**Background**
A car-parts plant stacks steel post racks on its factory floor and moves them between lines day and night. Drivers are hard to find, and damaged racks cost money. The plant needs a driverless forklift, a reach stacker, that fetches, carries and stacks these racks by itself among people on foot.

**Goals**
- Carry 1,500 kg with the load centre 500 mm ahead of the fork face.
- Take up racks 970 mm deep and 1,500 mm wide, entered from the wide side. Their underside stands 80 mm above the floor.
- Set racks down at 2.8 m, and get there from the floor in 35 s with a full load.
- With the truck standing, move the load 450 mm forward and 70 mm to either side, and tilt it back 3 degrees.
- Travel at 1.3 m/s empty.
- Work 8 hours on one charge, then charge without help.

**Constraints**
- Indoor use, 5 to 40 °C. Stacking is on level floor; door ramps rise up to 3%.
- Doorways are 3.2 m high. The truck may be no wider than the rack and must turn within a radius of 2.1 m.
- Truck mass with battery at most 3.5 t, for the floor.
- No guide wires or other fittings in the floor.
- Driverless truck safety to ISO 3691-4; forks hang to ISO 2328, so that the plant can swap them.
- 150 trucks a year. Works cost at most 40,000 euros each.
- The maker is a mid-sized industrial vehicle builder. It has machining, sheet and plate work, welding, painting and assembly in house, and regular suppliers of castings, forgings, mouldings, extrusions, hydraulics, drives and electronics.

## Design

**A rack that cannot pass between the legs**

The rack decides the layout. Legs outside it would make the truck 1,500 mm plus two wheels of about 100 mm, which breaks the width limit. So the legs are short, stop behind the rack, and the load hangs ahead of the load wheels. The load axle is 1,650 mm from the rear face and the load centre 2,378 mm, an overhang of 728 mm. I choose a reach of 510 mm, which makes it 1,238 mm.

Either the whole mast moves or a scissor on the carriage does. A folded scissor takes about 200 mm of depth and pushes the load out by that much at all times: 1,500 x 0.2 = 300 kg m. A moving mast costs 475 kg x 0.51 = 242 kg m, and only at full reach. I move the mast, on a trolley running in channels on the legs' inner faces.

The balance needs ballast. Summing the pieces, I estimate 2,120 kg on the drive wheel with the truck empty, 1.412 m behind the load axle: 2,993 kg m. The load drawn in takes 1,092 and leaves 1,350 kg on the wheel. At full reach the load takes 1,857 and the moved mast and forks about 406, which leaves 520 kg. Mast bending at full height costs an estimated 123 kg m more, so 435 kg remains. That fixes the counterweight at 26 steel plates of 274 x 370 x 50 mm, about 1,020 kg, plus six tail plates. Cast iron in the same space would be some 85 kg lighter and would need a pattern.

**Getting to 2.8 m from a 2.2 m mast**

A ram lifting the forks directly would need 3,040 mm of stroke and could not fold into the mast. Two rams of 45 mm bore and 1,520 mm stroke raise the inner mast, and two leaf chains double that at the carriage. The blades' top runs from 65 to 3,105 mm, so it enters 15 mm under a standing rack.

The rams carry twice the load and carriage plus the inner mast: (2 x 1,820 + 180) x 9.81 = 37.5 kN. Over 3,180 mm2 that is 118 bar, about 130 with friction; the relief valve opens at 145. The pump gives 6.3 ml x 1,800 rpm = 11.3 l/min, or 119 mm/s at the forks before leakage. I count on 100.

Four axes need linear force. The cost aim decides for one 3 kW power pack with cylinders and valves, against four electric screws with motors and brakes.

The carriage rollers stand 410 mm apart. Load and fork frame make about 15.8 kN m about the chains, so each roller takes 15.8 / 0.41 / 2 = 19.3 kN, against a static rating of 72 kN. The rails are rolled channels of 120 x 50 x 15 mm in 16MnCr5. Each roller has a small side roller inside it, set by a screw, so one stub guides both ways. On the trolley, with rollers 540 mm apart, a front roller carries about 30 kN against 160.

Tilting the whole mast would swing its head and the load at full height. I tilt only the fork frame, on pins at the carriage's front. The load acts 673 mm ahead of the pins and the cylinder 280 mm below them; with the frame's weight that makes 37 kN, or 119 bar on a 63 mm bore. The shifter slides on replaceable bronze pads. Their friction at full load is about 77 kN x 0.15 = 12 kN, and the 50 mm cylinder is rated at 19.

**One wheel that drives, steers and brakes**

Two driven wheels would need two motors, gearboxes and controllers, so one steered wheel of 260 mm does it all. With rolling resistance taken as 2%, the laden truck of 4,605 kg needs 117 N m on the level and 294 on a 3% ramp. The 3 kW motor and 24:1 gearbox give 215 N m rated and 540 peak, so ramps must stay short. Turning the wheel on the spot takes about 0.6 x 20.8 kN x 0.11 / 4 = 343 N m; the steering gives 550. The motor's 32 N m brake gives 768 N m at the wheel, which would stop the laden truck from 1.5 m/s in about 0.9 m if the tyre held. That takes 5.9 kN of grip from a wheel carrying 13.2 kN, and less as braking throws weight forward. So the distance isn't shown: it has to be measured laden, forks first and down a 3% ramp, and the scanners' fields set to it.

Stiff castors would lift load off this wheel. The two castors therefore sit on light springs and carry little weight until the truck leans.

**Plate, weld and standard truck parts**

At 150 a year no casting or press tool pays for itself. The chassis, masts, carriage and shifter are mainly laser- or plasma-cut plate and sawn channel, welded in jigs. S355 goes where the mast's loads pass, S235 into skins and ballast. The slewing bearing's seat is faced after welding, because welding pulls the deck out of flat. Forks, rollers, chains, cylinders, gearbox and castors are bought.

A 48 V, 202 Ah lithium iron phosphate battery lies across the truck on ten rollers and comes out through a side hatch. Side contacts charge it, and stay dead until the truck has docked.

**Seeing past its own load**

The navigation lidar stands on a pole on the mast, 2.83 m up, above the rack that the truck carries on its way, and needs nothing in the floor. Safety scanners watch from both rear corners, and a third looks out under the raised forks. Lowered forks hide that one, so position switches allow more than 0.3 m/s only with the mast drawn in and the blades between 265 and 1,085 mm. Pressure-sensitive edges run round the tail and flanks.

Cables and hoses reach the mast through an energy chain on the belly plate. They reach the carriage over a pulley of 99 mm tread radius that rises with the inner mast; the 11 mm hoses accept a 45 mm bend.

**Assembly and service**

The welded chassis gets ballast, wheels and drive unit first. The complete mast then rolls into the legs from the front, before the safety stops that hold it there. Fork frame, electrics, battery and covers follow. Controllers, fuses and the oil filler are reached under lid and console, wheel and steering gears behind the rear cover.

**Check against the brief**

- Payload: to be tested. Standing at full height, with the load 450 mm forward and 70 mm aside as asked, a load wheel carries about 2,155 kg, and at the ends of both strokes 2,075 + 145 = 2,220 kg. A tyre 102 mm wide is rated at only 2,200, so the load tyres are as wide as the drive wheel, 110 mm, and ordered for its 2,400 kg. That is only 8% above this estimate, so the wheel loads must be weighed on the first truck. The rear corner scanners stand 28 mm outside the skin, and look past the wheel caps with 11 mm to spare. With rollers 360 mm apart, the inner mast would press the outer rails to about the 930 MPa I allow, with no reserve for shocks. A 125% proof load must confirm the mast. To stay within 930 MPa under it, the inner mast's rollers stand 360 x 1.25 = 450 mm apart and the carriage's 410, where 15.8 x 1.25 / 0.41 / 2 = 24.1 kN a roller makes some 910 MPa. This spacing costs 90 mm of mast height.
- Racks and height: met, 65 to 3,105 mm; the rack's feet ask for less than 80 and for 2,880.
- Lift time: about 28 s by calculation, to be tested.
- Load movement: met, with 510 mm forward, 80 mm each way and 4.1 degrees back, for 450, 70 and 3.
- Speed: met, 1.5 m/s for 1.3.
- Ramps: met on peak torque, drawn in, with 294 N m of 540. That is above the rated 215, so the ramps' length must be asked of the plant and held against the motor's overload time. At full reach and height the grip is thin, so stacking stays on level floor.
- Running time: 9.7 kWh / 1.1 kW = 8.8 h, so a shift uses 91% of the charge; to be tested. Aged to 80% of its capacity, the battery lasts only 7.1 h and misses the shift, so it must grow to about 230 Ah. Self-charging: provided on the truck; the dock with its charger isn't designed yet.
- Doorway: met, 2,833 mm of 3,200 with the forks at travel height. Width: met, 1,226 mm of 1,500 over the safety edges. Turning radius: met, about 1,840 mm of 2,100.
- Mass: met, but my budget was 2,700 kg and the pieces add up to about 3,105 of the 3,500 allowed. The edges, reinforcement and larger battery still missing come on top.
- ISO 2328 forks: met at the hooks, class 2. The forks themselves are made to order, with a drop of 110 mm and a cable duct, so the plant has to keep spares. Whether it accepts that is still open; if not, the fork bars must sit 34 mm lower for the standard 76 mm drop, and the sensor leads run outside the blades. ISO 3691-4: not met until the edges named here are fitted, then to be tested. Legs and load wheels carry no safety edge, and the gap between front wall and mast has no trip device; the front scanner, the speed limit and two stop buttons guard that end. Legs, load wheels and front wall need such edges too, to stop reach and travel, deep enough for the stopping distances at 0.3 m/s; faster travel is left to the scanners. At the load wheels they must lie below the corner scanners' beams and the lowered shifter, which passes 22 mm ahead. Their depth, carriers and leads have still to be worked out.
- Floor fittings: met, none needed. 5 to 40 °C: to be tested.
- Cost: not costed; a priced parts list must be held against the 40,000 euros before release. One drive unit, one power pack, cut plate and catalogue truck parts serve it.

One more weak spot must not stay. The weld where the outer rail meets the ram's pad may last only 300,000 to 600,000 full-load picks as welded. Its toe is ground, and it belongs in the yearly inspection with the roller tracks. As a break could drop the load, the rail must be reinforced here until its calculated life outlasts the truck, at some cost in mast weight. That need is still missed. With the forks at full height the bending moment is much the same from the pad up to the inner mast's rollers, so a short strap would only move the weak weld to its own end. The reinforcement's section, its length and its end welds have still to be worked out.

The model that follows still lacks the further safety edges, this reinforcement and the larger battery. All three must be in it before the truck is released for building.

design.py (build123d, millimetres) builds the pieces and their assembly, and ends with product, the parts list, where each made piece names the folder of its shop programs. Its other words: bodies: what moves as one, the first standing still; joins: how the copies of a body hold; joints: a tree, each at 0 in the pose drawn; flexible: thin and springy; stops: copies that meet at the end of a range; loops: pins that close a linkage; couples: gears, screws, belts and cables; rolls: how it runs on the floor; springs: their two ends; cables: drawn only; order: each copy with the way it comes from, and how far; show: about six seconds of the product at work; set: formed after fitting; along: threaded on before the wire is fixed; prop: only held or worked on; carries: the load of its use; yearly: how many are made in a year; spec: the ratings, loads, sizes and flows of such a product; drives: what moves each axis; tools: tool points with their payload; unit: two parts of one bought reducer or screw; harnesses: wires and cables with their ends, holds and runs, cut to length. Part 1 of 5:

FILE: design.py
"""Driverless 1.5 t reach stacker. x runs from the rear face toward the forks; the hatch is on the right-hand (-y) side.
Plates are dimensioned from the truck's datums: the rear face, the centre line and the floor."""
import math

from build123d import *


SIDES = (-1, 1)  # right, left
X, Y, Z = Vector(1, 0, 0), Vector(0, 1, 0), Vector(0, 0, 1)
CUT = Mode.SUBTRACT

# Stock
COVER, SKIN, STRIP, LIGHT, MEDIUM, HEAVY, STOUT, SLAB = 2, 5, 6, 10, 15, 20, 25, 30
MAST_RAIL = RAIL_DEEP, RAIL_WIDE, RAIL_WALL = 120, 50, 15  # the masts' rolled channel
LEG_RAIL = (160, 60, 18)  # the legs' rolled channel
BEAD = 6  # the room that a fillet weld with a 4 mm throat takes
DOWEL_HOLE, SLIP = 7.99, 0.02  # the press fit of an 8 m6 dowel; what comes off a shaft under a standing bearing ring
CLEAR = {3: 3.4, 4: 4.5, 5: 5.5, 6: 6.6, 8: 9, 10: 11, 12: 13.5, 16: 17.5}
PANEL_HOLE = 22.3  # IEC 60947-5-1

# Body
HALF_WIDTH = 510
INSIDE = HALF_WIDTH - SKIN
SILL, LEG_TOP, REAR_TOP, BODY_TOP = 70, 242, 1055, 1168
CORNER_R, RETURN_Y = 50, 400
SLOPE_FOOT, SLOPE_HEAD, LID_REAR, LID_FRONT = 56, 330, 400, 1000
BODY_FRONT, KNEE_Z, KNEE_R, BROW_X, BROW_R = 1170, 600, 1500, 1080, 60
SLOPE = math.degrees(math.atan2(BODY_TOP - REAR_TOP, SLOPE_HEAD - SLOPE_FOOT))
RAKE = math.degrees(math.atan2(BODY_FRONT - BROW_X, BODY_TOP - KNEE_Z))
CONSOLE = Pos(SLOPE_FOOT, 0, REAR_TOP) * Rot(0, -SLOPE, 0)  # x up the slope
BROW = Pos(BODY_FRONT, 0, KNEE_Z) * Rot(0, 90 - RAKE, 0)  # x down the front wall
NOTCH_X, NOTCH_Z = 55, 180
CORNER_SCANNER, HOOD_HALF, HOOD_THICK = (-10, HALF_WIDTH + 28), 48, 3
VENT_X, VENT_Z, VENT_PITCH, VENT_LONG, VENT_WIDE, VENT_LEAN = 482, 1028, 30, 116, 13, 117
NAME_PLATE = (945, 1032)
REAR_COVER_Y, REAR_COVER_Z = 430, (85, 1045)
REAR_SCREWS = [(s * 415, z) for s in SIDES for z in (205, 475, 745, 1015)]
LEDGE_WIDE = 25
LEDGE_Y = INSIDE - LEDGE_WIDE / 2
LID_SCREWS, CONSOLE_SCREW, SLOPE_SCREWS = (430, 700, 970), 375, (45, 240)
LID_LIP, LID_RELIEF = 25, (14, 3)  # the lid's long edges are folded down between the ledges
SCREEN_AT, SCREEN_SCREWS = 150, [(u, v) for u in (-72, 72) for v in (-105, 105)]
BUMPER_REAR, BUMPER_FRONT, BUMPER_Y, BUMPER_JOINT, BUMPER_HIGH = -80, 1056, 593, 130, 20
BUMPER_Z, STRIP_Y, STRIP_WIDE = SILL - STRIP, 490, 50
BUMPER_RIM = [(BUMPER_REAR, BUMPER_Y, 50), (40, BUMPER_Y, 20), (BUMPER_JOINT, STRIP_Y + STRIP_WIDE / 2)]
EDGE_DEEP, EDGE_GAP = 20, 20  # the safety edge, and the gap behind it for its lead
STRIP_LONG = BUMPER_FRONT - BUMPER_JOINT - EDGE_GAP
BUMPER_SCREWS = [(-55, y) for y in (-420, -140, 140, 420)] + [(65, s * 535) for s in SIDES]
SLEEVE_D, SLEEVE_LONG = 10, 19
STRIP_SCREWS = [(x, -10) for x in (-420, -140, 140, 420)]

# Hatch
HATCH_X, HATCH_Z, HATCH_DEEP, HATCH_LAP = (565, 1055), (262, 857), 16, 14
HATCH_Y = -HALF_WIDTH - 1 - HATCH_DEEP
HINGE_X, HINGE_Y, HINGE_ZS, HINGE_D, HINGE_LONG = 552, -HALF_WIDTH - 13, (353, 755), 20, 76
LATCH_X, LATCH_Z, LATCH_SCREWS = 988, 603, (-40, -95)

# Chassis
BULKHEAD_X, BULKHEAD_TOP, BULKHEAD_SHOULDER = 535, 1100, (430, 965)
BAY_X, BAY_FRONT, BAY_Z = BULKHEAD_X + MEDIUM, 1160, 270
LEG_Y, LEG_END = 395, 1720  # the lowered side shifter passes in front of the legs
LEG_FACE, LEG_SLOTS, BELLY_Y = LEG_Y + MEDIUM, [(600, 860), (900, 1160), (1200, 1460)], LEG_Y - 40
BALLAST_THICK, TAIL_LAYERS, TAIL_X, TAIL_Y = 50, 3, 270, 205
TAIL_Z = NOTCH_Z + HEAVY
DECK_Z = TAIL_Z + TAIL_LAYERS * BALLAST_THICK
DECK_TOP = DECK_Z + HEAVY
SHELF_TOP, SHELF_X, SHELF_Y, BEARER_Y, BEARER_WIDE = 905, (590, 1060), 305, 290, 30
SHELF_Z = SHELF_TOP - STRIP
BEARER_END = BODY_FRONT - (SHELF_Z - KNEE_Z) * math.tan(math.radians(RAKE)) - SKIN / math.cos(math.radians(RAKE))
SHELF_SCREWS = (620, 840)
PANEL_Y, PANEL_Z = (-305, 280), (640, 1095)
PANEL_X = BULKHEAD_X - LIGHT
PANEL_SCREWS = [(y, z) for y in (PANEL_Y[0] + 15, PANEL_Y[1] - 15) for z in (PANEL_Z[0] + 15, PANEL_Z[1] - 15)]
BALLAST_AT, BALLAST_SIZE, BALLAST_LAYERS, BALLAST_RODS = (152, 315), (274, 370), 13, (-70, 70)
BATTERY_X, BATTERY_SIZE, BATTERY_SCREWS = 810, (440, 800, 440), [(-150, -425), (150, -425)]
BATTERY_ROLLER, BATTERY_RISE, BATTERY_PITCH = (8, 19, 11), 21, 190  # KR19 cam followers
FOLLOWER_STUD, FOLLOWER_THREAD = 20, 10
BATTERY_GUIDE, BATTERY_GUIDE_Y, BATTERY_PLAY = (12, 880, 50), -40, 2
BATTERY_Z = BAY_Z + LIGHT + BATTERY_RISE
BATTERY_PLUG_Z = BATTERY_SIZE[2] + 35
PACK_AT, PACK_SCREWS = (420, 380), [(u, v) for u in (-80, 80) for v in (-80, 80)]

# Wheels
AXLE_X, WHEEL_D, WHEEL_WIDE, HUB_D, CAP_D, CAP_THICK = 1650, 260, 110, 200, 240, 3
AXLE_Z, WHEEL_Y = WHEEL_D / 2, LEG_FACE + 59
ARCH_IN, ARCH_OUT, ARCH_FROM, ARCH_TO = 141, 153, 32, 200
WHEEL_BEARING, BEARING_GAP = (45, 100, 25), 25  # 6309
AXLE_SPIGOT, AXLE_THREAD = 50, 40
AXLE_SHOULDER = WHEEL_Y - BEARING_GAP / 2 - WHEEL_BEARING[2] - LEG_FACE
AXLE_SEAT_END = AXLE_SHOULDER + 2 * WHEEL_BEARING[2] + BEARING_GAP
CAP_CIRCLE = 150
TYRE_PRESS, SEAT_PRESS, STUB_PRESS = 0.15, 0.02, 0.02  # interference on the diameter; bearing seats are N7
CASTOR_X, CASTOR_Y, CASTOR_D, CASTOR_WIDE, CASTOR_TRAIL = 125, 310, 130, 55, 35
CASTOR_SCREWS = [(u, v) for u in (-55, 55) for v in (-45, 45)]
CASTOR_TRAVEL, CASTOR_CROWN, CASTOR_AXLE, CASTOR_SPRING_Y = [0, 12], 145, 20, 48
CASTOR_SEAT = (CASTOR_D + CASTOR_AXLE) / 2 + 1

# Drive and steering unit
WHEELBASE, DRIVE_D, DRIVE_WIDE = 1412, 260, 110
STEER_X, DRIVE_Z = AXLE_X - WHEELBASE, DRIVE_D / 2
MODULE, RING_TEETH, PINION_TEETH, GEAR_Z, GEAR_WIDE, BACKLASH = 3, 110, 18, DECK_Z - 38, 30, 0.2
PINION_X, PINION_Z, PINION_BORE, KEY = STEER_X + MODULE * (RING_TEETH + PINION_TEETH) / 2, GEAR_Z + 2, 22, 6
CASE_CIRCLE, SLEW_CIRCLE, MOTOR_CIRCLE, SERVO_CIRCLE, BRAKE_CIRCLE, STUD_CIRCLE = 292, 226, 182, 130, 132, 80
LAYSHAFT_Y, MOTOR_HIGH, BRAKE_HIGH, MOTOR_PILOT, SERVO_PILOT = 85, 290, 50, 110, 70
CASE_PILOT = 260  # case and motor both centre in the slewing bearing, H7/h6
SEAT_D, SEAT_DEEP = CASE_PILOT + 10, 2  # the bearing's seat under the deck, faced flat to 0.1 after welding

# Rollers and pins
# Combined bearings. Roller: bore, outside, width; side roller: pin, outside, length; stub: its hole, spigot's length, collar, pocket
COMBINED = {"mast": {"roller": (45, 89.6, 30), "side": (8, 20, 14), "stub": (40, 9, 54, 30), "rail": MAST_RAIL},
            "reach": {"roller": (60, 123, 37), "side": (10, 28, 18), "stub": (50, 20, 69, 40), "rail": LEG_RAIL}}
RAIL_GAP, SIDE_PLAY = 5, 0.15  # a screw through each stub sets its side roller, 2 mm each way, at the rails' tightest place
STUB_COLLAR, HOLDER_Z = 6, 9
STUB_HOLE = {size: unit["stub"][0] for size, unit in COMBINED.items()}
SIDE_ROLLER_Z = {size: RAIL_GAP + unit["rail"][1] - unit["rail"][2] - STUB_COLLAR - SIDE_PLAY - unit["side"][1] / 2 for size, unit in COMBINED.items()}
SPIGOT, SPIGOT_LONG = 25, 12
PIN, PIN_PLAY, EYE_WIDE, EYE_D, EYE_NECK = 22, 0.05, 30, 44, 28
EYE_HOLE = PIN + 0.05  # the tilt cylinder's eyes turn under load, and take lined bushes instead
LUG_REACH, LUG_Y = 40, (EYE_WIDE + MEDIUM) / 2 + 1
PIN_GRIP = EYE_WIDE + 2 + 2 * MEDIUM
CIRCLIPS = {22: (21, 1.2), 35: (33, 1.5)}  # DIN 471: groove diameter, thickness
BORE_GROOVE, BORE_GROOVE_WIDE, BORE_CIRCLIP = 75, 2.65, 2.5  # DIN 472 72 x 2.5
STUD_COLLAR, STUD_PILOT = 19.5, (14, 5)  # the pilot's hole is blind, so that the side rollers' track behind it stays whole

# Reach
REACH, REACH_RAIL_Z, REACH_ROLLERS = 510, (SILL + LEG_TOP) / 2, (635, 1175)
TROLLEY_REAR, TROLLEY_Z, TROLLEY_TIE_Z = 580, (80, 235), 116
HAUNCH_X, HAUNCH_Z = (1180, 1220), 245  # the trolley's sides deepen toward the mast
FRONT_TIE_X, TROLLEY_EAR = (1120, 1190), 30
STOP_WIDE, STOP_SCREWS, BUFFER_Y = 34, (-22, 22), 150
BUFFER_GIVE, HORN_WIDE = 4, 20  # then two horns of the trolley's rear tie meet the bulkhead, short of the reach switch
STOP_X = TROLLEY_REAR + TROLLEY_EAR + REACH + 3 + STOP_WIDE / 2
FRONT_SCANNER = Pos(1255, 0, 84) * Rot(0, 0, -90)  # it looks out between the legs, under the raised forks
REACH_Z = 925

# Mast
MAST_Y, OUTER_X, INNER_X = 330, 1405, 1425
OUTER_Z, INNER_Z = (80, 2160), (480, 2565)
INNER_Y = MAST_Y - RAIL_WIDE - RAIL_GAP
MAST_BACK, INNER_BACK = OUTER_X - RAIL_DEEP / 2, INNER_X - RAIL_DEEP / 2
REACH_Y, STOP_Y = MAST_Y + STUD_COLLAR + 0.5 + EYE_WIDE / 2, MAST_Y - SLAB / 2
RAIL_NIPPLE = Pos(17, 0, 1190) * Rot(90, 0, 0)  # beside the side rollers' track
RAISED, RAM_STROKE = 400, 1520  # the forks travel twice as far
INNER_ROLLERS, INNER_TIE_Z = (530, 980), (INNER_Z[0] + 10, INNER_Z[0] + 110)
TIE_X, LOWER_TIE_Z, MIDDLE_TIE_Z, TOP_TIE_Z = 1235, (470, 550), (1290, 1395), (2120, 2160)
TIE_FACE, TOP_TIE_BACK = TIE_X + LIGHT, 1195
RAM_X, RAM_Y, RAM_TUBE, RAM_BORE, RAM_ROD, RAM_TOP = 1283, 300, 55, 45, 35, 1990
RAM_FOOT, RAM_BASE, RAM_PISTON, SOCKET_LONG = HAUNCH_Z + HEAVY, 35, 40, 100
RAM_SPIGOT, RAM_THREAD, RAM_PAD_IN = 18, (-SPIGOT / 2, 0, -HEAVY / 2), 36  # the ram stands on its pad, with a spigot that a screw holds from the side
SHEAVE_X, SHEAVE_Z, SHEAVE_R, SHEAVE_WIDE, SHEAVE_BEARING = 1325, 2485, 65, 40, (35, 72, 27)
CIRCLIP_FACE = SHEAVE_WIDE / 2 + 2  # this flange is thicker, for the standard's edge beyond the circlip's groove
CHAIN_Y, CHAIN_THICK, SHEAVE_PLATE_Y = 165, 18, 195
HANGER_X, ANCHOR_Z = (1200, 1240), 1750
ANCHOR_BAR_Y, ANCHOR_TAIL, SPLIT_PIN_Z, M16_NUT = CHAIN_Y + 26, 36, -27, 14.8
LOOP_X, LOOP_D, LOOP_BRACKET_Y, LOOP_ZS, PULLEY_Z = 1318, 22, 125, (1790, 1130), 2435  # the carriage's hoses and cables
LOOP_Y = LOOP_BRACKET_Y - LOOP_D // 2 - 3

# The chain anchors' split pins, ISO 1234
COTTER_D = 3.6  # diameter over both legs
COTTER_L = 25  # length from the eye's foot to the end of the short leg
COTTER_C = 7.1  # width of the eye
COTTER_B = 8  # height of the eye
COTTER_A = 4  # the long leg beyond the short one
COTTER_PIN = 16  # diameter of the pin or bolt that it goes through
COTTER_OPEN = 60  # angle by which each leg is bent

# Inductive safety switches M18
# A cam on the inner mast damps the lower height switch with the blades up to 875 mm, and the upper one from 265 to 1,085 mm.
# It goes on flush from the inner tie, between the inner mast's rollers, which hold the gap under load.
SWITCH_D, SWITCH_LONG, SWITCH_NUT, SWITCH_GAP = 18, 60, 4, 4
SWITCH_X, SWITCH_Y, SWITCH_ZS, SWITCH_LEG_Y = 1310, -245, (495, 600), -190
CAM_WIDE, CAM_Z = 30, (INNER_TIE_Z[1], 500 + RAISED)
REACH_SWITCH = (TROLLEY_REAR - 6, -100, TROLLEY_Z[1] - HEAVY / 2)  # the trolley's rear tie damps it when the mast is drawn in

# Pole
POLE_X, POLE_SECTION, POLE_TOP, POLE_FOOT = 1162, (40, 80, 3), 2770, (1098, 1236)
POLE_Z, GUSSET_ZS = TOP_TIE_Z[1] + LIGHT, (2260, 2395)
POLE_SCREWS = [(x, s * 70) for x in (1120, 1215) for s in SIDES]
HEAD_REAR, HEAD_Z, HEAD_SHEET, HEAD_BLEND, LIDAR_X, POLE_HOLE_Z = 993, (2698, 2777), 3, 16, 1055, 2716
LIDAR_SCREWS = [(u, v) for u in (-24, 24) for v in (-18, 18)]

# Fork carriage
CHEEK_Y = INNER_Y - RAIL_WIDE - RAIL_GAP - HEAVY  # inner face
CHEEK_X, CHEEK_Z, CARRIAGE_ROLLERS = (1368, 1733), (955, 1335), (925, 1335)
WINDOWS = [(1536, 1670, 1184, 1256), (1548, 1682, 1027, 1095)]
WALL_X, CAMERA_SHELF_X, CAMERA_SHELF_Z = 1440, 1635, 1100
TILT_X, TILT_Z, TILT_RAM_Z, TILT_RANGE, BUSH_D = 1705, 1290, 1010, [-2, 4.1], 25
GUIDE_Y, PAD, GRIND, SHIFT = 402, 5, 0.3, 80  # what is ground off each face of the guide plate is the pads' play
SHIFTER_X, SHIFTER_Y = 1802, 440
GUIDE_X = SHIFTER_X - PAD - STOUT + GRIND
RIB_Z, RIB_DEEP = TILT_RAM_Z + 25, (60, 25)
BAR_X, LIP, BAR_HIGH, BAR_Z = SHIFTER_X + HEAVY, 16, 100, (935, 935 + 407)  # ISO 2328 class 2
SHIFTER_Z = (BAR_Z[0] + LIP, BAR_Z[1] - LIP - BEAD)  # the upper bar's weld lies below the lip
HOOK_WIDE, HOOK_Y, TOP_HOOK_DEEP, HOOK_DEEP, HOOK_BACK, HOOK_LIP = 120, 260, 55, 45, 25, 25
HOOK_SCREWS, PAD_DOWELS, PAD_X, GREASE_WAY = (-24, 24), (-45, 45), -PAD - STOUT / 2, (6, 1)
GUIDE_Z = (SHIFTER_Z[0] + HOOK_BACK + PAD + 0.4, SHIFTER_Z[1] - HOOK_BACK - PAD)
SHIFT_X, SHIFT_Y, SHIFT_Z = GUIDE_X - LUG_REACH, -390, 1375
SHIFT_EAR_Z = SHIFT_Z + 42  # the ears that carry the shift cylinder's clevises
BACKREST_X, BACKREST_Z, BACKREST_BARS, BACKREST_SCREWS = (1799, 1834), (1170, 1792), (1450, 1770), (1210, 1337)
FORK_THICK, FORK_WIDE, FORK_LONG, FORK_HIGH, FORK_HEEL = 40, 100, 1070, 540, 40
FORK_X, FORK_Y, FORK_Z = BAR_X + LIP + FORK_THICK, 280, 865
TAPER_LONG, TAPER, POCKET, POCKET_R = 680, 2, (35, 30, 10), 25
# The tip sensor's lead runs in a bore along the middle of the blade, from the pocket to the back of the heel
DUCT_D, DUCT_TIP, DUCT_HEEL = 8, Vector(FORK_LONG - POCKET[0], 0, -11), Vector(-20, 0, -FORK_THICK / 2)
FORK_TAPER = Pos(FORK_LONG - TAPER_LONG, 0, -FORK_THICK) * Rot(0, -TAPER, 0)
TIP_SENSOR, TIP_SCREWS = FORK_TAPER * Pos(TAPER_LONG - 17, 0, POCKET[2]) * Rot(180, 0, 0), (-7, 7)
FORK_HOOK, FORK_LOCK, HOOK_CLIP_Y = (35, 27, 13), 8, 32  # depth, back and lip; the lock screw behind the shank; the lead's clip
FORK_HOOKS = [Pos(-FORK_THICK, 0, BAR_Z[1] - FORK_Z), Pos(-FORK_THICK, 0, BAR_Z[0] - 0.5 - FORK_Z) * Rot(180, 0, 0)]
LOCK_HOLE, CLIP_HOLES = (FORK_HOOKS[0] * Pos(-FORK_LOCK, 0)).position, [(FORK_HOOKS[1] * Pos(-10, s * HOOK_CLIP_Y)).position for s in SIDES]

# Cylinders: bore, rod, stroke, closed length between the pins
SPARE_STROKE = 5  # it covers the buffers' give; outward the cylinders end the reach, 3 mm before the safety stops
REACH_CYLINDER = (50, 30, REACH + SPARE_STROKE, OUTER_X - BAY_X - LUG_REACH - SPARE_STROKE)
TILT_PINS = (WALL_X + MEDIUM + LUG_REACH, GUIDE_X - LUG_REACH)
TILT_OUT = 10
TILT_CYLINDER = (63, 35, 30, TILT_PINS[1] - TILT_PINS[0] - TILT_OUT)
SHIFT_CYLINDER = (50, 25, 2 * SHIFT, -SHIFT_Y - SHIFT)

# The post rack on the forks
RACK_X, RACK_SIZE, RACK_POST, RACK_FOOT, RACK_HIGH, RACK_SPIKE = 2385, (970, 1500), 55, 80, 312, 288


def seat(at, way, across=None):
    """A place whose z axis points along way."""
    return Plane(origin=at, x_dir=across, z_dir=way).location


def spot(place, *at):
    return (place * Pos(*at)).position


def heading(place, way):
    return spot(place, *way) - place.position


def circle_of(diameter, count, start=0):
    return [tuple(Vector(diameter / 2, 0).rotate(Axis.Z, start + 360 * k / count))[:2] for k in range(count)]


# Bought units on flanges: length, width and height of the case
FLANGE, EAR, SOCKET_DEEP = 3, 9, 9
CASES = {
    "Motor controller": (150, 180, 55), "Main fuse": (36, 120, 35), "Main contactor": (80, 60, 55), "Fuse block": (270, 70, 35),
    "Computer": (150, 220, 60), "Safety controller": (100, 170, 60), "Converter": (100, 100, 55), "Fan": (92, 92, 25),
    "Draw-wire encoder": (50, 70, 45), "Mast valve block": (240, 80, 45), "Carriage valve block": (110, 80, 60),
    "Bus module": (180, 70, 36), "Camera": (60, 110, 55), "Charge contact": (110, 150, 14), "Charge contactor": (80, 60, 55),
}
# Each unit: the piece that it is screwed to, and its place
UNITS = {
    "Motor controller-1": ("Power panel", seat((PANEL_X, -90, 780), -X, -Y)),
    "Motor controller-2": ("Power panel", seat((PANEL_X, 130, 780), -X, -Y)),
    "Main fuse-1": ("Power panel", seat((PANEL_X, -262, 920), -X, -Y)),
    "Main contactor-1": ("Power panel", seat((PANEL_X, -170, 1050), -X, -Y)),
    "Fuse block-1": ("Power panel", seat((PANEL_X, 90, 1030), -X, -Y)),
    "Computer-1": ("Shelf", Pos(950, 150, SHELF_TOP)),
    "Safety controller-1": ("Shelf", Pos(960, -200, SHELF_TOP)),
    "Converter-1": ("Shelf", Pos(960, -35, SHELF_TOP)),
    "Fan-1": ("Bulkhead", seat((BAY_X, -360, 1030), X, Y)),
    "Draw-wire encoder-1": ("Bulkhead", seat((BULKHEAD_X, -250, 185), -X, -Y)),
    "Charge contact-1": ("Left side", seat((800, HALF_WIDTH, 755), Y, -X)),
    "Charge contactor-1": ("Bulkhead front", seat((BAY_X, 60, 835), X, Y)),
    "Draw-wire encoder-2": ("Middle tie", seat((TIE_FACE, 215, 1345), X, Y)),
    "Mast valve block-1": ("Lower tie", seat((TIE_FACE, 0, 510), X, Y)),
    "Bus module-1": ("Middle tie", seat((TIE_FACE, -5, 1342), X, Y)),
    "Bus module-2": ("Carriage wall", seat((WALL_X + MEDIUM, -100, 1205), X, Z)),
    "Carriage valve block-1": ("Carriage wall", seat((WALL_X + MEDIUM, 110, 1220), X, Y)),
    "Camera-1": ("Camera shelf", Pos(1690, 0, CAMERA_SHELF_Z + LIGHT)),
}
BROW_DEVICES = -188
# Devices in 22 mm panel holes: place, and the thickness of the panel
DEVICES = {
    "Stop button-1": (CONSOLE * Pos(128, -440), COVER),
    "Stop button-2": (CONSOLE * Pos(128, 440), COVER),
    "Key switch-1": (CONSOLE * Pos(190, -230), COVER),
    "Antenna-1": (CONSOLE * Pos(190, 230), COVER),
    "Sounder-1": (BROW * Pos(BROW_DEVICES, -472), SKIN),
    "Status lamp-1": (seat((TIE_X, -255, 1312), -X), LIGHT),
    "Reset button-1": (CONSOLE * Pos(190, -170), COVER),
    **{f"Stop button-{k}": (BROW * Pos(BROW_DEVICES, s * 415), SKIN) for k, s in enumerate(SIDES, 3)},  # at the mast's end
}
LAMPS = [seat((TOP_TIE_BACK, s * 325, 2145), -X, (0, s, -0.6)) for s in SIDES] + [seat((1122, 0, TOP_TIE_Z[0]), -Z, -X)]
BOARD_SIZE, BOARD_THICK, STANDOFF = (100, 160), 1.6, 10
BOARD_AT = Pos(720, -20, SHELF_TOP + STANDOFF)
BOARD_SCREWS = [(u, v) for u in (-45, 45) for v in (-75, 0, 75)]
CAN = ["GND", "CANH", "CANL"]
BOARD_PLUGS = {  # what it serves, its place, the nets from pin 1 on
    "J1": ("Supply", (32, 22), ["VIN", "GND"]), "J2": ("Computer", (32, 58), ["V_PC", *CAN]), "J3": ("Mast", (-32, 62), ["V_MAST", *CAN]),
    "J4": ("Drives", (-32, 38), ["V_DRIVE", *CAN]), "J5": ("Safety", (32, -48), ["V_SAFE", *CAN, "HORN", "CHARGE", "V_OUT", "GND"]),
    "J6": ("Charge", (-32, 14), ["CHARGE", "GND"]), "J7": ("Fan", (-32, -62), ["V_AUX", "GND"]), "J8": ("Encoder", (-32, -14), ["V_AUX", *CAN]),
    "J9": ("Battery", (-32, -38), ["V_AUX", *CAN]), "J10": ("Sounder", (20, -68), ["HORN", "GND"]),
}

TRUNK_D, TRUNK_CABLES_D = 32, 19  # the bundle to the mast, with and without its hoses
# Cushioned clips: bore, the piece that carries it, the point on that piece under the bundle, the face's normal, the bundle's way
CLIPS = {
    "belly": (TRUNK_D, "Belly plate", (640, 250, SILL + STRIP), Z, -X),
    "turn": (TRUNK_D, "Belly plate", (980, 250, SILL + STRIP), Z, -X),
    "reach fixed": (TRUNK_D, "Belly plate", (980, 50, SILL + STRIP), Z, -X),
    "reach moving": (TRUNK_D, "Trolley front tie", (1150, -170, TROLLEY_TIE_Z), -Z, -X),
    "lower tie": (16, "Lower tie", (TIE_FACE, SWITCH_Y + 20, SWITCH_ZS[0]), X, Z),  # its screw goes in through the lower height switch's hole
    "middle tie": (22, "Middle tie", (TIE_FACE, -205, 1365), X, -Z),
    "lift fixed": (LOOP_D, "Loop bracket", (LOOP_X, -LOOP_BRACKET_Y, LOOP_ZS[0]), Y, -Z),
    "lift moving": (LOOP_D, "Service bracket", (LOOP_X, LOOP_BRACKET_Y, LOOP_ZS[1]), -Y, -Z),
    **{name: (bore, "Bulkhead edge", (BULKHEAD_X + MEDIUM / 2, y, BULKHEAD_TOP), Z, X)
       for name, bore, y in (("console right", 12, -230), ("drives", 16, -110), ("console left", 12, 130), ("mast top", TRUNK_CABLES_D, 250))},
    **{name: (bore, "Shelf", (700, y, SHELF_TOP), Z, -X) for name, bore, y in (("shelf console right", 12, -190), ("shelf console left", 12, 135), ("shelf mast", TRUNK_CABLES_D, 205))},
    **{name: (16, "Bulkhead front", (BAY_X, y, 780), X, Y) for name, y in (("charge left", 250), ("charge right", -120))},
    "mast wall": (TRUNK_CABLES_D, "Bulkhead back", (BULKHEAD_X, 250, 600), -X, -Z),
    "lidar cable": (6, "Anchor bar", (HANGER_X[1], -80, ANCHOR_Z + HEAVY / 2), X, Z),
    "lamp cable": (12, "Anchor bar", (HANGER_X[1], 40, ANCHOR_Z + HEAVY / 2), X, Z),
    "shelf right": (12, "Shelf", (700, -260, SHELF_TOP), Z, X),
    "shelf front": (6, "Shelf", (1045, -100, SHELF_TOP), Z, -X),
    "shelf left": (12, "Shelf", (700, 265, SHELF_TOP), Z, -X),
    "front stops": (12, "Shelf", (1040, -190, SHELF_Z), -Z, -X),
    "left stop": (6, "Shelf", (1035, 150, SHELF_Z), -Z, Y),
    **{name: clip for k, s, hand in ((1, -1, "right"), (2, 1, "left")) for name, clip in (
        (f"{hand} top", (12, "Bulkhead edge", (BULKHEAD_X + MEDIUM / 2, s * 300, BULKHEAD_TOP), Z, X * s)),
        (f"{hand} wall", (12, "Bulkhead back", (BULKHEAD_X, s * 480, 780), -X, Z * -s)),
        (f"{hand} castor", (12, "Castor plate", (210, s * 445, NOTCH_Z), -Z, X * -s)),
        (f"{hand} lamp", (6, "Top tie", (1170, s * 150, TOP_TIE_Z[0]), -Z, Y)),
        (f"hook {k}", (6, "Fork", (BAR_X + LIP - 25, s * (FORK_Y - HOOK_CLIP_Y), BAR_Z[0] - 0.5 - FORK_HOOK[1]), -Z, Y)),
        (f"fork {k}", (6, "Camera shelf edge", (CAMERA_SHELF_X, s * 180, CAMERA_SHELF_Z + LIGHT / 2), -X, Z * -s)))},
}


def kind(copy):
    return copy.rpartition("-")[0]


def ears(name):
    """The screw holes in a unit's flange: four on a large case, two on a small one."""
    long, wide, _ = CASES[name]
    return [(s * (long / 2 + EAR), v) for s in SIDES for v in ((15 - wide / 2, wide / 2 - 15) if min(long, wide) >= 80 else (0,))]


def clip_place(name):
    _, _, at, normal, along = CLIPS[name]
    return seat(at, normal, along)


# Every M6 fixing: what it holds, the piece that is tapped for it, its place
FIXINGS = [(copy, host, place * Pos(*at, FLANGE)) for copy, (host, place) in UNITS.items() if host != "Left side" for at in ears(kind(copy))]
FIXINGS += [(name, host, clip_place(name) * Pos(0, bore / 2 + 12, FLANGE)) for name, (bore, host, *_) in CLIPS.items()]
CONTACT_SCREWS = [UNITS["Charge contact-1"][1] * Pos(*at, FLANGE) for at in ears("Charge contact")]  # M5
WIRE_EYES = [seat((TROLLEY_REAR, UNITS["Draw-wire encoder-1"][1].position.Y, TROLLEY_Z[1] - HEAVY / 2), -X),
             seat((*tuple(spot(UNITS["Draw-wire encoder-2"][1], 0, 0, 22.5))[:2], INNER_Z[1]), -Z)]

# Grommets: hole, thickness of the plate, and each one's plate and place
GROMMETS = {
    "Wall grommet": (70, MEDIUM, [("Bulkhead-1", seat((BULKHEAD_X, -350, BATTERY_Z + BATTERY_PLUG_Z), X)), ("Bulkhead-1", seat((BULKHEAD_X, 250, 120), X)),
                                  ("Carriage wall-1", seat((WALL_X, LOOP_Y, 1035), X))]),
    "Deck grommet": (70, HEAVY, [("Drive deck-1", Pos(385, 205, DECK_Z)), ("Drive deck-1", Pos(400, -250, DECK_Z))]),
    "Small deck grommet": (30, HEAVY, [("Drive deck-1", Pos(309, s * 428, DECK_Z)) for s in SIDES]),
    "Shelf grommet": (40, STRIP, [("Shelf-1", Pos(625, -200, SHELF_Z))]),
    "Pole grommet": (25, POLE_SECTION[2], [("Pole-1", seat((POLE_X - POLE_SECTION[0] / 2, 0, POLE_HOLE_Z), X))]),
}

CHAIN_BEND_X, CHAIN_ENDS, CHAIN_PITCH = 705, (965, 1115), 37  # the energy chain
CHAIN_SCREWS = [Pos(950, CLIPS["reach fixed"][2][1] + 32, SILL + STRIP + FLANGE), Pos(1178, CLIPS["reach moving"][2][1] - 32, TROLLEY_TIE_Z - FLANGE) * Rot(180, 0, 0)]

# Sockets, studs and oil ports of bought units: type, mouths, way out
PORTS = {
    "Motor controller": {"supply": ("ring M6", [(-15, 75, 65), (15, 75, 65)], Y), "motor": ("ring M6", [(u, -75, 65) for u in (-25, 0, 25)], -Y),
                         "bus in": ("M12 8", [(50, 15, 65)], Z), "bus out": ("M12 8", [(-50, 15, 65)], Z), "feedback": ("M12 8", [(0, -15, 65)], Z),
                         "brake": ("Deutsch 2", [(-50, -30, 65)], Z)},
    "Main fuse": {"in": ("ring M8", [(0, -45, 45)], -Y), "out": ("ring M8", [(0, 45, 45)], Y)},
    "Main contactor": {"in": ("ring M8", [(25, 0, 65)], X), "out": ("ring M8", [(-25, 0, 65)], -X), "coil": ("Micro-Fit 2x2", [(0, 40, 30)], Y)},
    "Charge contactor": {"in": ("ring M8", [(25, 0, 65)], X), "out": ("ring M8", [(-25, 0, 65)], -X), "coil": ("Micro-Fit 2x1", [(0, 40, 20)], Y)},
    "Fuse block": {"plus": ("ring M8", [(120, 20, 45)], X), "minus": ("ring M8", [(120, -20, 45)], X),
                   "traction": ("ring M6", [(50, -22, 45), (80, -22, 45)], -Y), "pump": ("ring M6", [(-55, -22, 45), (-25, -22, 45)], -Y),
                   "steering": ("Powerpole 2", [(15, 10, 45)], Z)},
    "Computer": {"supply": ("M12 5", [(-85, -72, 28)], -X), "screen": ("M12 8", [(-85, -38, 28)], -X), "radio": ("SMA", [(-85, -2, 28)], -X),
                 "lidar": ("M12 8", [(-85, 35, 28)], -X), "camera": ("M12 8", [(-85, 72, 28)], -X)},
    "Safety controller": {"board": ("Micro-Fit 2x4", [(-60, 48, 30)], -X), "scanner 1": ("M12 17", [(-60, -48, 30)], -X), "stop 1": ("M12 8", [(-60, -10, 30)], -X),
                          "scanner 2": ("M12 17", [(22, 60, 70)], Z), "stop 2": ("M12 5", [(-22, 60, 70)], Z),
                          "scanner 3": ("M12 17", [(22, 25, 70)], Z), "valves": ("M12 5", [(-22, 20, 70)], Z), "stop 3": ("M12 8", [(60, -30, 40)], X),
                          "drives": ("M12 8", [(-22, -20, 70)], Z), "speed": ("M12 8", [(-22, -60, 70)], Z), "angle": ("M12 8", [(22, -40, 70)], Z),
                          "height": ("M12 8", [(22, -8, 70)], Z), "reach": ("M12 5", [(22, -72, 70)], Z)},
    "Converter": {"in": ("Deutsch 2", [(25, 0, 65)], Z), "out": ("Mega-Fit 2x1", [(-60, 14, 25)], -X), "key": ("Micro-Fit 2x1", [(-60, -14, 25)], -X)},
    "Fan": {"lead": ("lead", [(0, 56, 14)], Y)},
    "Draw-wire encoder": {"bus": ("M12 5", [(0, -45, 25)], -Y)},
    "Mast valve block": {"block": ("M12 5", [(-105, -50, 25)], -Y), "supply": ("fitting", [(-72, -50, 25), (-37, -50, 25)], -Y),
                         "lift 1": ("fitting", [(0, -50, 25)], -Y), "lift 2": ("fitting", [(60, -50, 25)], -Y),
                         "carriage": ("fitting", [(-105, 50, 25), (-75, 50, 25)], Y), "reach 1": ("fitting", [(-45, 50, 20), (-15, 50, 20)], Y),
                         "reach 2": ("fitting", [(55, 50, 20), (85, 50, 20)], Y), "coils": ("M12 8", [(22, 50, 25)], Y)},
    "Carriage valve block": {"supply": ("fitting", [(-15, -50, 45), (15, -50, 45)], -Y), "tilt": ("fitting", [(10, -20, 70), (40, -20, 70)], Z),
                             "shift": ("fitting", [(-42, 50, 42), (-12, 50, 42)], Y), "coils": ("M12 8", [(25, 20, 70)], Z)},
    # Bus in, bus out and drop are CAN sockets. Sockets a to d are alike: 1 +24 V, 2 analogue input, 3 GND, 4 digital input or output, 5 +10 V.
    "Bus module": {"bus in": ("M12 8", [(-70, -45, 20)], -Y), "a": ("M12 5", [(-35, -45, 20)], -Y), "b": ("M12 5", [(0, -45, 20)], -Y),
                   "coils": ("M12 8", [(35, -45, 20)], -Y), "drop": ("M12 5", [(70, -45, 20)], -Y),
                   "bus out": ("M12 8", [(-70, 45, 20)], Y), "c": ("M12 5", [(-35, 45, 20)], Y), "d": ("M12 5", [(35, 45, 20)], Y), "lamps": ("M12 8", [(70, 45, 20)], Y)},
    "Camera": {"data": ("M12 8", [(-40, 30, 30)], -X)},
    "Charge contact": {"lead": ("lead", [(0, 0, -10)], -Z)},
    "Battery": {"power": ("SB175", [(-20, -350, BATTERY_PLUG_Z)], -X), "charge": ("SB175", [(-20, -270, BATTERY_PLUG_Z)], -X),
                "control": ("Deutsch 2", [(190, -300, BATTERY_PLUG_Z)], X), "bus": ("M12 5", [(-10, -200, BATTERY_PLUG_Z)], -X)},
    "Traction motor": {"phases": ("ring M6", [(-100, v, MOTOR_HIGH - 20) for v in (25, 0, -25)], Z), "sensor": ("M12 5", [(90, 0, MOTOR_HIGH - 85)], X),
                       "speed": ("M12 8", [(78, -45, MOTOR_HIGH - 120)], X.rotate(Axis.Z, -30))},
    "Traction brake": {"coil": ("lead", [(84, 0, 30)], X)},
    "Steering servo": {"supply": ("Powerpole 2", [(-15, 18, 250)], Z), "bus": ("M12 8", [(0, 50, 200)], Y), "angle": ("M12 8", [(0, -50, 150)], -Y)},
    "Power pack": {"phases": ("ring M6", [(u, -100, 560) for u in (-25, 0, 25)], -Z), "sensor": ("M12 5", [(0, -95, 625)], -Y), "oil": ("fitting", [(-50, -80, 365), (-15, -80, 365)], -Y)},
    "Scanner": {"data": ("M12 12", [(53, 0, 25)], X)},
    "Touch screen": {"data": ("M12 8", [(30, 0, -35)], -Z)},
    "Reach barrel": {"oil": ("fitting", [(66, 0, 84), (66, 0, 116)], (X * 2 - Z).normalized())},
    "Tilt barrel": {"oil": ("fitting", [(100, 46, 0), (130, 46, 0)], Y), "sensor": ("lead", [(70, -46, 0)], -Y)},
    "Shift barrel": {"oil": ("fitting", [(50, 0, 40), (80, 0, 40)], Z), "sensor": ("lead", [(130, 0, 40)], Z)},
}


# ---------------------------------------------------------------- features

def rect(u0, u1, v0, v1, radius=0, mode=Mode.ADD):
    with Locations(((u0 + u1) / 2, (v0 + v1) / 2)):
        if radius:
            RectangleRounded(abs(u1 - u0), abs(v1 - v0), radius, mode=mode)
        else:
            Rectangle(abs(u1 - u0), abs(v1 - v0), mode=mode)


def outline(*corners, mode=Mode.ADD):
    """A polygon; a third number rounds that corner."""
    if sum(a[0] * b[1] - b[0] * a[1] for a, b in zip(corners, corners[1:] + corners[:1])) < 0:
        corners = corners[::-1]
    face = Face(Wire.make_polygon([c[:2] for c in corners]))
    for u, v, radius in (c for c in corners if len(c) == 3):
        face = face.fillet_2d(radius, [face.vertices().sort_by_distance((u, v, 0))[0]])
    add(face, mode=mode)


def both_sides(*corners):
    """The corners of a plan's left half, and their mirror images."""
    return [*corners, *[(c[0], -c[1], *c[2:]) for c in reversed(corners)]]


def folded(thick, *corners):
    """The section of a bent sheet, which lies left of the line; a third number is a bend's inside radius."""
    points = [Vector(*c[:2]) for c in corners]
    ways = [(b - a).normalized() for a, b in zip(points, points[1:])]
    near, far = [], []
    for corner, point, before, after in zip(corners, points, ways[:1] + ways, ways + ways[-1:]):
        across = point + Z.cross(before + after) * (thick / (1 + before.dot(after)))
        left = before.cross(after).Z > 0
        near.append((point.X, point.Y, *[r + thick * left for r in corner[2:]]))
        far.append((across.X, across.Y, *[r + thick * (not left) for r in corner[2:]]))
    outline(*near, *far[::-1])


def holes(diameter, spots):
    with Locations(*spots):
        Circle(diameter / 2, mode=CUT)


def fixing_holes(host, plane):
    """M6 holes for the units and clips that this piece carries."""
    holes(6, [tuple(plane.to_local_coords(place.position))[:2] for _, on, place in FIXINGS if on == host])


def cable_holes(host, plane):
    for hole, _, seats in GROMMETS.values():
        for place in (place for on, place in seats if on == host):
            holes(hole, [tuple(plane.to_local_coords(place.position))[:2]])


def blind_fixing_holes(host, origin=Pos()):
    for place in (origin.inverse() * place for _, on, place in FIXINGS if on == host):
        bores(6, [spot(place, 0, 0, -FLANGE)], heading(place, -Z), 11)
        bores(5, [spot(place, 0, 0, -FLANGE)], heading(place, -Z), 15)


def block(x0, x1, y0, y1, z0, z1, mode=Mode.ADD):
    with Locations(((x0 + x1) / 2, (y0 + y1) / 2, (z0 + z1) / 2)):
        Box(abs(x1 - x0), abs(y1 - y0), abs(z1 - z0), mode=mode)


def boss(diameter, at, way, long, mode=Mode.ADD):
    with Locations(seat(Vector(at) + way * (long / 2), way)):
        Cylinder(diameter / 2, long, mode=mode)


def bores(diameter, spots, way, deep):
    for at in spots:
        boss(diameter, at, way, deep, CUT)


def turned(*profile, axis=Axis.Z):
    """Revolves corners (radius, place along the axis) about z or y."""
    with BuildSketch(Plane.XZ if axis == Axis.Z else Plane.XY) as section:
        outline(*profile)
    revolve(section.sketch.faces(), axis)


def sleeve(bore, outside, z0, z1, edge=0.5):
    """The profile of a ring with chamfered edges."""
    a, b = bore / 2, outside / 2
    return [(a + edge, z0), (b - edge, z0), (b, z0 + edge), (b, z1 - edge), (b - edge, z1), (a + edge, z1), (a, z1 - edge), (a, z0 + edge)]


def spigot(hole=SPIGOT, long=SPIGOT_LONG):
    """The profile of the end that locates a stub in its hole for welding."""
    r = hole / 2 - 0.1
    return [(0, -long), (r - 1, -long), (r, 1 - long), (r, 0)]


def grooved_end(size, diameter, at):
    """The profile of a shaft's end with a DIN 471 groove that starts at that place."""
    groove, thick = CIRCLIPS[size]
    r, far = diameter / 2, at + thick + 0.1 + 0.25 * (size > PIN)
    return [(r, at), (groove / 2, at), (groove / 2, far), (r, far), (r, at + 4.5), (r - 1, at + 5.5), (0, at + 5.5)]


def channel(deep, wide, wall):
    """A rail's section: its back on the first axis, its flanges toward plus."""
    rect(-deep / 2, deep / 2, 0, wide)
    rect(wall - deep / 2, deep / 2 - wall, wall, wide, mode=CUT)


def gear(teeth):
    """A spur gear's outline, 20 degree pressure angle, with a tooth on +x."""
    pitch = MODULE * teeth / 2
    base, root, tip = pitch * math.cos(math.radians(20)), pitch - 1.25 * MODULE, pitch + MODULE
    involute = lambda r: math.tan(math.acos(base / max(r, base))) - math.acos(base / max(r, base))
    half = lambda r: math.degrees((math.pi * MODULE / 2 - BACKLASH) / (2 * pitch) + involute(pitch) - involute(r))
    point = lambda r, k, side: Vector(r, 0).rotate(Axis.Z, 360 * k / teeth + side * half(r))
    foot, edges = max(base, root), []
    for k in range(teeth):
        for side in SIDES:
            edges.append(Edge.make_three_point_arc(*[point(r, k, side) for r in (foot, (foot + tip) / 2, tip)]))
            if foot > root:
                edges.append(Edge.make_line(point(root, k, side), point(foot, k, side)))
        edges.append(Edge.make_three_point_arc(*[point(tip, k, side) for side in (-1, 0, 1)]))
        edges.append(Edge.make_line(point(root, k, 1), point(root, k + 1, -1)))
    add(Face(Wire.combine(edges)[0]))


def sockets(name):
    """The bosses of a unit's sockets, terminals and oil ports."""
    for sort, mouths, out in PORTS[name].values():
        axis = stud_axis(name) if sort.startswith("ring") else out
        for at in mouths:
            if sort == "SB175":
                with Locations(seat(Vector(at) - axis * 12, axis, Z)):
                    Box(30, 58, 24)
            else:
                boss({"SMA": 7, "lead": 9}.get(sort, 17), at, -axis, 16)
            if sort.startswith("ring"):
                boss(int(sort[-1]), at, axis, 10)
        if sort == "fitting" and len(mouths) > 1:  # one pad for a pair of oil ports
            a, b = map(Vector, mouths)
            with Locations(seat((a + b) / 2 - axis * 8, axis, axis.cross(b - a))):
                Box(17, axis.cross(b - a).length, 16)


def stud_axis(name):
    return Z if name in CASES else -X if name == "Traction motor" else -Y


def case(name, radius=5):
    """A unit's case on its flange, with its sockets."""
    long, wide, high = CASES[name]
    with BuildSketch() as flange:
        RectangleRounded(long + 4 * EAR, wide, 4)
        holes(CLEAR[6], ears(name))
    extrude(flange.sketch, FLANGE)
    with BuildSketch() as walls:
        RectangleRounded(long, wide, radius)
    extrude(walls.sketch, high)
    sockets(name)


# ---------------------------------------------------------------- body

def side_panel(side):
    """One sheet from the rear corner to the arch over the load wheel."""
    with BuildPart() as panel:
        with BuildSketch(Plane.XZ) as face:
            outline((-1, NOTCH_Z), (NOTCH_X, NOTCH_Z), (NOTCH_X, SILL), (AXLE_X, SILL), (AXLE_X - 70, AXLE_Z + 135), (AXLE_X - 120, LEG_TOP, 80), (BODY_FRONT, LEG_TOP),
                    (BODY_FRONT, KNEE_Z, KNEE_R), (BROW_X, BODY_TOP, BROW_R), (SLOPE_HEAD, BODY_TOP, 120), (SLOPE_FOOT, REAR_TOP), (-1, REAR_TOP))
            with Locations((AXLE_X, AXLE_Z)):
                Circle(ARCH_OUT)
                Circle(ARCH_IN, mode=CUT)
                Rectangle(2 * WHEEL_D, WHEEL_D, rotation=ARCH_FROM, align=(Align.CENTER, Align.MAX), mode=CUT)
            rect(BODY_FRONT, LEG_END, 0, SILL, mode=CUT)
            with Locations(*[(VENT_X + k * VENT_PITCH, VENT_Z) for k in range(6)]):
                SlotOverall(VENT_LONG, VENT_WIDE, rotation=VENT_LEAN, mode=CUT)
            if side < 0:
                rect(HATCH_X[0] + HATCH_LAP, HATCH_X[1] - HATCH_LAP, HATCH_Z[0] + HATCH_LAP, HATCH_Z[1] - HATCH_LAP, 8, CUT)
            else:  # for the charge contact
                holes(5, [tuple(place.position)[::2] for place in CONTACT_SCREWS])
                holes(70, [tuple(UNITS["Charge contact-1"][1].position)[::2]])
        extrude(amount=HALF_WIDTH + 1, both=True)
        with BuildSketch():
            folded(SKIN, *[(0, side * RETURN_Y), (0, side * HALF_WIDTH, CORNER_R - SKIN), (AXLE_X + WHEEL_D, side * HALF_WIDTH)][::-side])
        extrude(amount=BODY_TOP + 1, mode=Mode.INTERSECT)
        bores(5, [(0, y, z) for y, z in REAR_SCREWS], X, SKIN)
    return panel.part


def make_right_side():
    return side_panel(-1)


def make_left_side():
    return side_panel(1)


def make_front_wall():
    with BuildPart() as wall:
        with BuildSketch(Plane.XZ):
            folded(SKIN, (BODY_FRONT, LEG_TOP), (BODY_FRONT, KNEE_Z, KNEE_R - SKIN), (BROW_X, BODY_TOP, BROW_R - SKIN), (LID_FRONT, BODY_TOP))
        extrude(amount=INSIDE, both=True)
        with BuildSketch(Plane(BROW)):
            for s in SIDES:  # for the reach cylinders
                rect(-372, -244, s * REACH_Y - 38, s * REACH_Y + 38, 25, Mode.ADD)
        extrude(amount=-SKIN, mode=CUT)
        for s in SIDES:  # the trolley's ears pass here when the mast is rolled in
            block(BAY_FRONT, BODY_FRONT, s * STOP_Y - 20, s * STOP_Y + 20, LEG_TOP, BAY_Z, CUT)
        with Locations(*[place for place, thick in DEVICES.values() if thick == SKIN]):
            Hole(PANEL_HOLE / 2, SKIN)
    return wall.part


def make_console():
    with BuildPart() as console:
        with BuildSketch(Plane.XZ):
            folded(COVER, (LID_REAR, BODY_TOP), (SLOPE_HEAD, BODY_TOP, 120 - COVER), (SLOPE_FOOT, REAR_TOP, COVER), (0, REAR_TOP))
        extrude(amount=INSIDE, both=True)
        with BuildSketch():
            outline(*both_sides((0, RETURN_Y - 1), (SKIN + 1, RETURN_Y - 1), (SKIN + 1, INSIDE - 1, CORNER_R - SKIN - 1), (LID_REAR, INSIDE - 1)))
        extrude(amount=BODY_TOP + 1, mode=Mode.INTERSECT)
        with BuildSketch(Plane(CONSOLE)):
            rect(SCREEN_AT - 63, SCREEN_AT + 63, -98, 98, 3)
            with Locations(*[(SCREEN_AT + u, v) for u, v in SCREEN_SCREWS]):
                Circle(CLEAR[4] / 2)
            with Locations(*[(u, s * LEDGE_Y) for u in SLOPE_SCREWS for s in SIDES]):
                Circle(CLEAR[6] / 2 + 0.4)
        extrude(amount=-COVER, mode=CUT)
        with Locations(*[place for place, thick in DEVICES.values() if thick == COVER]):
            Hole(PANEL_HOLE / 2, COVER)
        bores(CLEAR[6] + 0.8, [(CONSOLE_SCREW, s * LEDGE_Y, BODY_TOP) for s in SIDES], -Z, COVER)
    return console.part

def make_lid():
    rear, front, lip_y = LID_REAR + 1, LID_FRONT - 1, INSIDE - LEDGE_WIDE - LID_RELIEF[1]
    with BuildPart() as lid:
        with BuildSketch(Plane.XZ):
            folded(COVER, (front, COVER - LID_LIP), (front, COVER, COVER), (rear, COVER, COVER), (rear, COVER - LID_LIP))
        extrude(amount=lip_y, both=True)
        with BuildSketch():
            rect(rear, front, 1 - INSIDE, INSIDE - 1, 2)
            rect(rear, front, -lip_y, lip_y, mode=CUT)
            with Locations(*[(x, s * (lip_y + LID_RELIEF[1] / 2)) for x in (rear, front) for s in SIDES]):
                SlotOverall(*LID_RELIEF, mode=CUT)
            holes(CLEAR[6] + 0.8, [(x, s * LEDGE_Y) for x in LID_SCREWS for s in SIDES])
        extrude(amount=COVER)
    return lid.part


def make_rear_cover():
    with BuildPart() as cover:
        with BuildSketch(Plane.YZ):
            rect(-REAR_COVER_Y, REAR_COVER_Y, *REAR_COVER_Z, 12)
            holes(CLEAR[5] + 1, REAR_SCREWS)
            with Locations((0, 500)), GridLocations(140, 22, 2, 8):
                SlotOverall(120, 8, mode=CUT)
        extrude(amount=COVER)
    return cover.part


def ledge(x0, x1, screws):
    with BuildPart() as strip:
        with BuildSketch():
            rect(x0, x1, -LEDGE_WIDE / 2, LEDGE_WIDE / 2)
            holes(6, [(x, 0) for x in screws])
        extrude(amount=-STRIP)
    return strip.part


def make_lid_ledge():
    return ledge(CONSOLE_SCREW - 15, LID_FRONT - 5, (CONSOLE_SCREW, *LID_SCREWS))


def make_console_ledge():
    return ledge(SLOPE_SCREWS[0] - 20, SLOPE_SCREWS[1] + 20, SLOPE_SCREWS)


def make_filter_mat():
    with BuildPart() as mat:
        with BuildSketch(Plane.XZ):
            RectangleRounded(240, 122, 5)
        extrude(amount=SKIN / 2, both=True)
    return mat.part


def make_name_plate():
    with BuildPart() as plate:
        with BuildSketch(Plane.XZ):
            RectangleRounded(112, 64, 4)
        extrude(amount=1)
    return plate.part


def make_hatch():
    """A shallow pan; its face lies on y = 0."""
    (x0, x1), (z0, z1), relief = HATCH_X, HATCH_Z, 2 * COVER + 1
    with BuildPart() as hatch:
        with BuildSketch(Plane.XY.offset(z0 + relief)):
            folded(COVER, (x0, HATCH_DEEP), (x0, 0, COVER), (x1, 0, COVER), (x1, HATCH_DEEP))
        extrude(amount=z1 - z0 - 2 * relief)
        with BuildSketch(Plane.YZ.offset(x0 + relief)):
            folded(COVER, (HATCH_DEEP, z1), (0, z1, COVER), (0, z0, COVER), (HATCH_DEEP, z0))
        extrude(amount=x1 - x0 - 2 * relief)
        bores(PANEL_HOLE, [(LATCH_X, 0, LATCH_Z)], Y, COVER)
        bores(CLEAR[4], [(LATCH_X, 0, LATCH_Z + v) for v in LATCH_SCREWS], Y, COVER)
    return hatch.part


def make_hinge_pin_half():
    with BuildPart() as half:
        turned((0, -HINGE_LONG / 2), (HINGE_D / 2, -HINGE_LONG / 2, 4), (HINGE_D / 2, 0), (5, 0), (5, 26), (0, 26))
        block(-6, 6, 0, -HALF_WIDTH - HINGE_Y, 4 - HINGE_LONG / 2, -1)
    return half.part


def make_hinge_socket_half():
    with BuildPart() as half:
        block(6, HATCH_X[0] - HINGE_X, 0, 8, 1, HINGE_LONG / 2 - 4)
        turned((5.05, 0), (HINGE_D / 2, 0), (HINGE_D / 2, HINGE_LONG / 2, 4), (0, HINGE_LONG / 2), (0, 28), (5.05, 28))
    return half.part


def make_latch_housing():
    with BuildPart() as housing:
        with BuildSketch():
            rect(-16, 16, -110, 18, 6)
        extrude(amount=8)
        boss(22, (0, 0, 0), -Z, 20)
        bores(12.1, [(0, 0, 8)], -Z, 28)
        bores(4, [(0, v, 0) for v in LATCH_SCREWS], Z, 7)
    return housing.part


def make_latch_handle():
    with BuildPart() as handle:
        with BuildSketch(Plane.XY.offset(8.1)):
            rect(-10, 10, -100, 12, 6)
        extrude(amount=6)
        boss(12, (0, 0, 8.1), -Z, 8.1 - INSIDE - HATCH_Y)
        block(-4, 4, -4, 4, 0, HATCH_Y + INSIDE - 4)
        bores(4, [(0, 0, HATCH_Y + INSIDE - 4)], Z, 10)
    return handle.part


def make_latch_tongue():
    with BuildPart() as tongue:
        with BuildSketch():
            rect(-11, 66, -10, 10, 5)
            Rectangle(8, 8, mode=CUT)
        extrude(amount=-4)
    return tongue.part


def bumper_plan():
    outline(*both_sides(*BUMPER_RIM, (BUMPER_JOINT, STRIP_Y - STRIP_WIDE / 2), (45, 430), (LIGHT, 430, 10)))


def scanner_place(side):  # the beam passes outside the skin and the wheel caps
    return Pos(CORNER_SCANNER[0], side * CORNER_SCANNER[1], SILL) * Rot(0, 0, -side * 45)


SCANNER_SCREWS = [(0, -25), (0, 25)]
SCANNER_HOLES = [tuple(spot(scanner_place(s), *at))[:2] for s in SIDES for at in SCANNER_SCREWS]


def make_scanner_hood():
    x, y = CORNER_SCANNER
    with BuildPart() as hood:
        with BuildSketch():
            outline((NOTCH_X, y - HOOD_HALF), (NOTCH_X, y + HOOD_HALF, 25), (x - HOOD_HALF, y + HOOD_HALF, 35), (x - HOOD_HALF, y - HOOD_HALF, 25))
        extrude(amount=HOOD_THICK / 2, both=True)
    return hood.part


def make_bumper_plate():
    with BuildPart() as plate:
        with BuildSketch():
            bumper_plan()
            holes(6, BUMPER_SCREWS)
            holes(CLEAR[6], SCANNER_HOLES)
        extrude(amount=STRIP)
    return plate.part


def make_rear_bumper():
    with BuildPart() as rubber:
        with BuildSketch():
            bumper_plan()
            holes(SLEEVE_D, BUMPER_SCREWS)
            holes(20, SCANNER_HOLES)
        extrude(amount=-BUMPER_HIGH)
    return rubber.part


def make_bumper_rail():
    with BuildPart() as rail:
        with BuildSketch():
            Rectangle(STRIP_LONG, STRIP_WIDE)
            holes(6, STRIP_SCREWS)
        extrude(amount=STRIP)
    return rail.part


def make_side_bumper():
    with BuildPart() as rubber:
        with BuildSketch():
            RectangleRounded(STRIP_LONG, STRIP_WIDE, 4)
            holes(SLEEVE_D, STRIP_SCREWS)
        extrude(amount=-BUMPER_HIGH)
    return rubber.part


def make_safety_edge():
    """A hollow rubber profile with a contact strip, from the middle of the tail round one corner and along that flank."""
    with BuildPart() as edge:
        with BuildSketch():
            folded(EDGE_DEEP, (BUMPER_REAR, 0.5), *BUMPER_RIM, (BUMPER_FRONT, BUMPER_RIM[-1][1]))
        extrude(amount=BUMPER_HIGH / 2, both=True)
    return edge.part
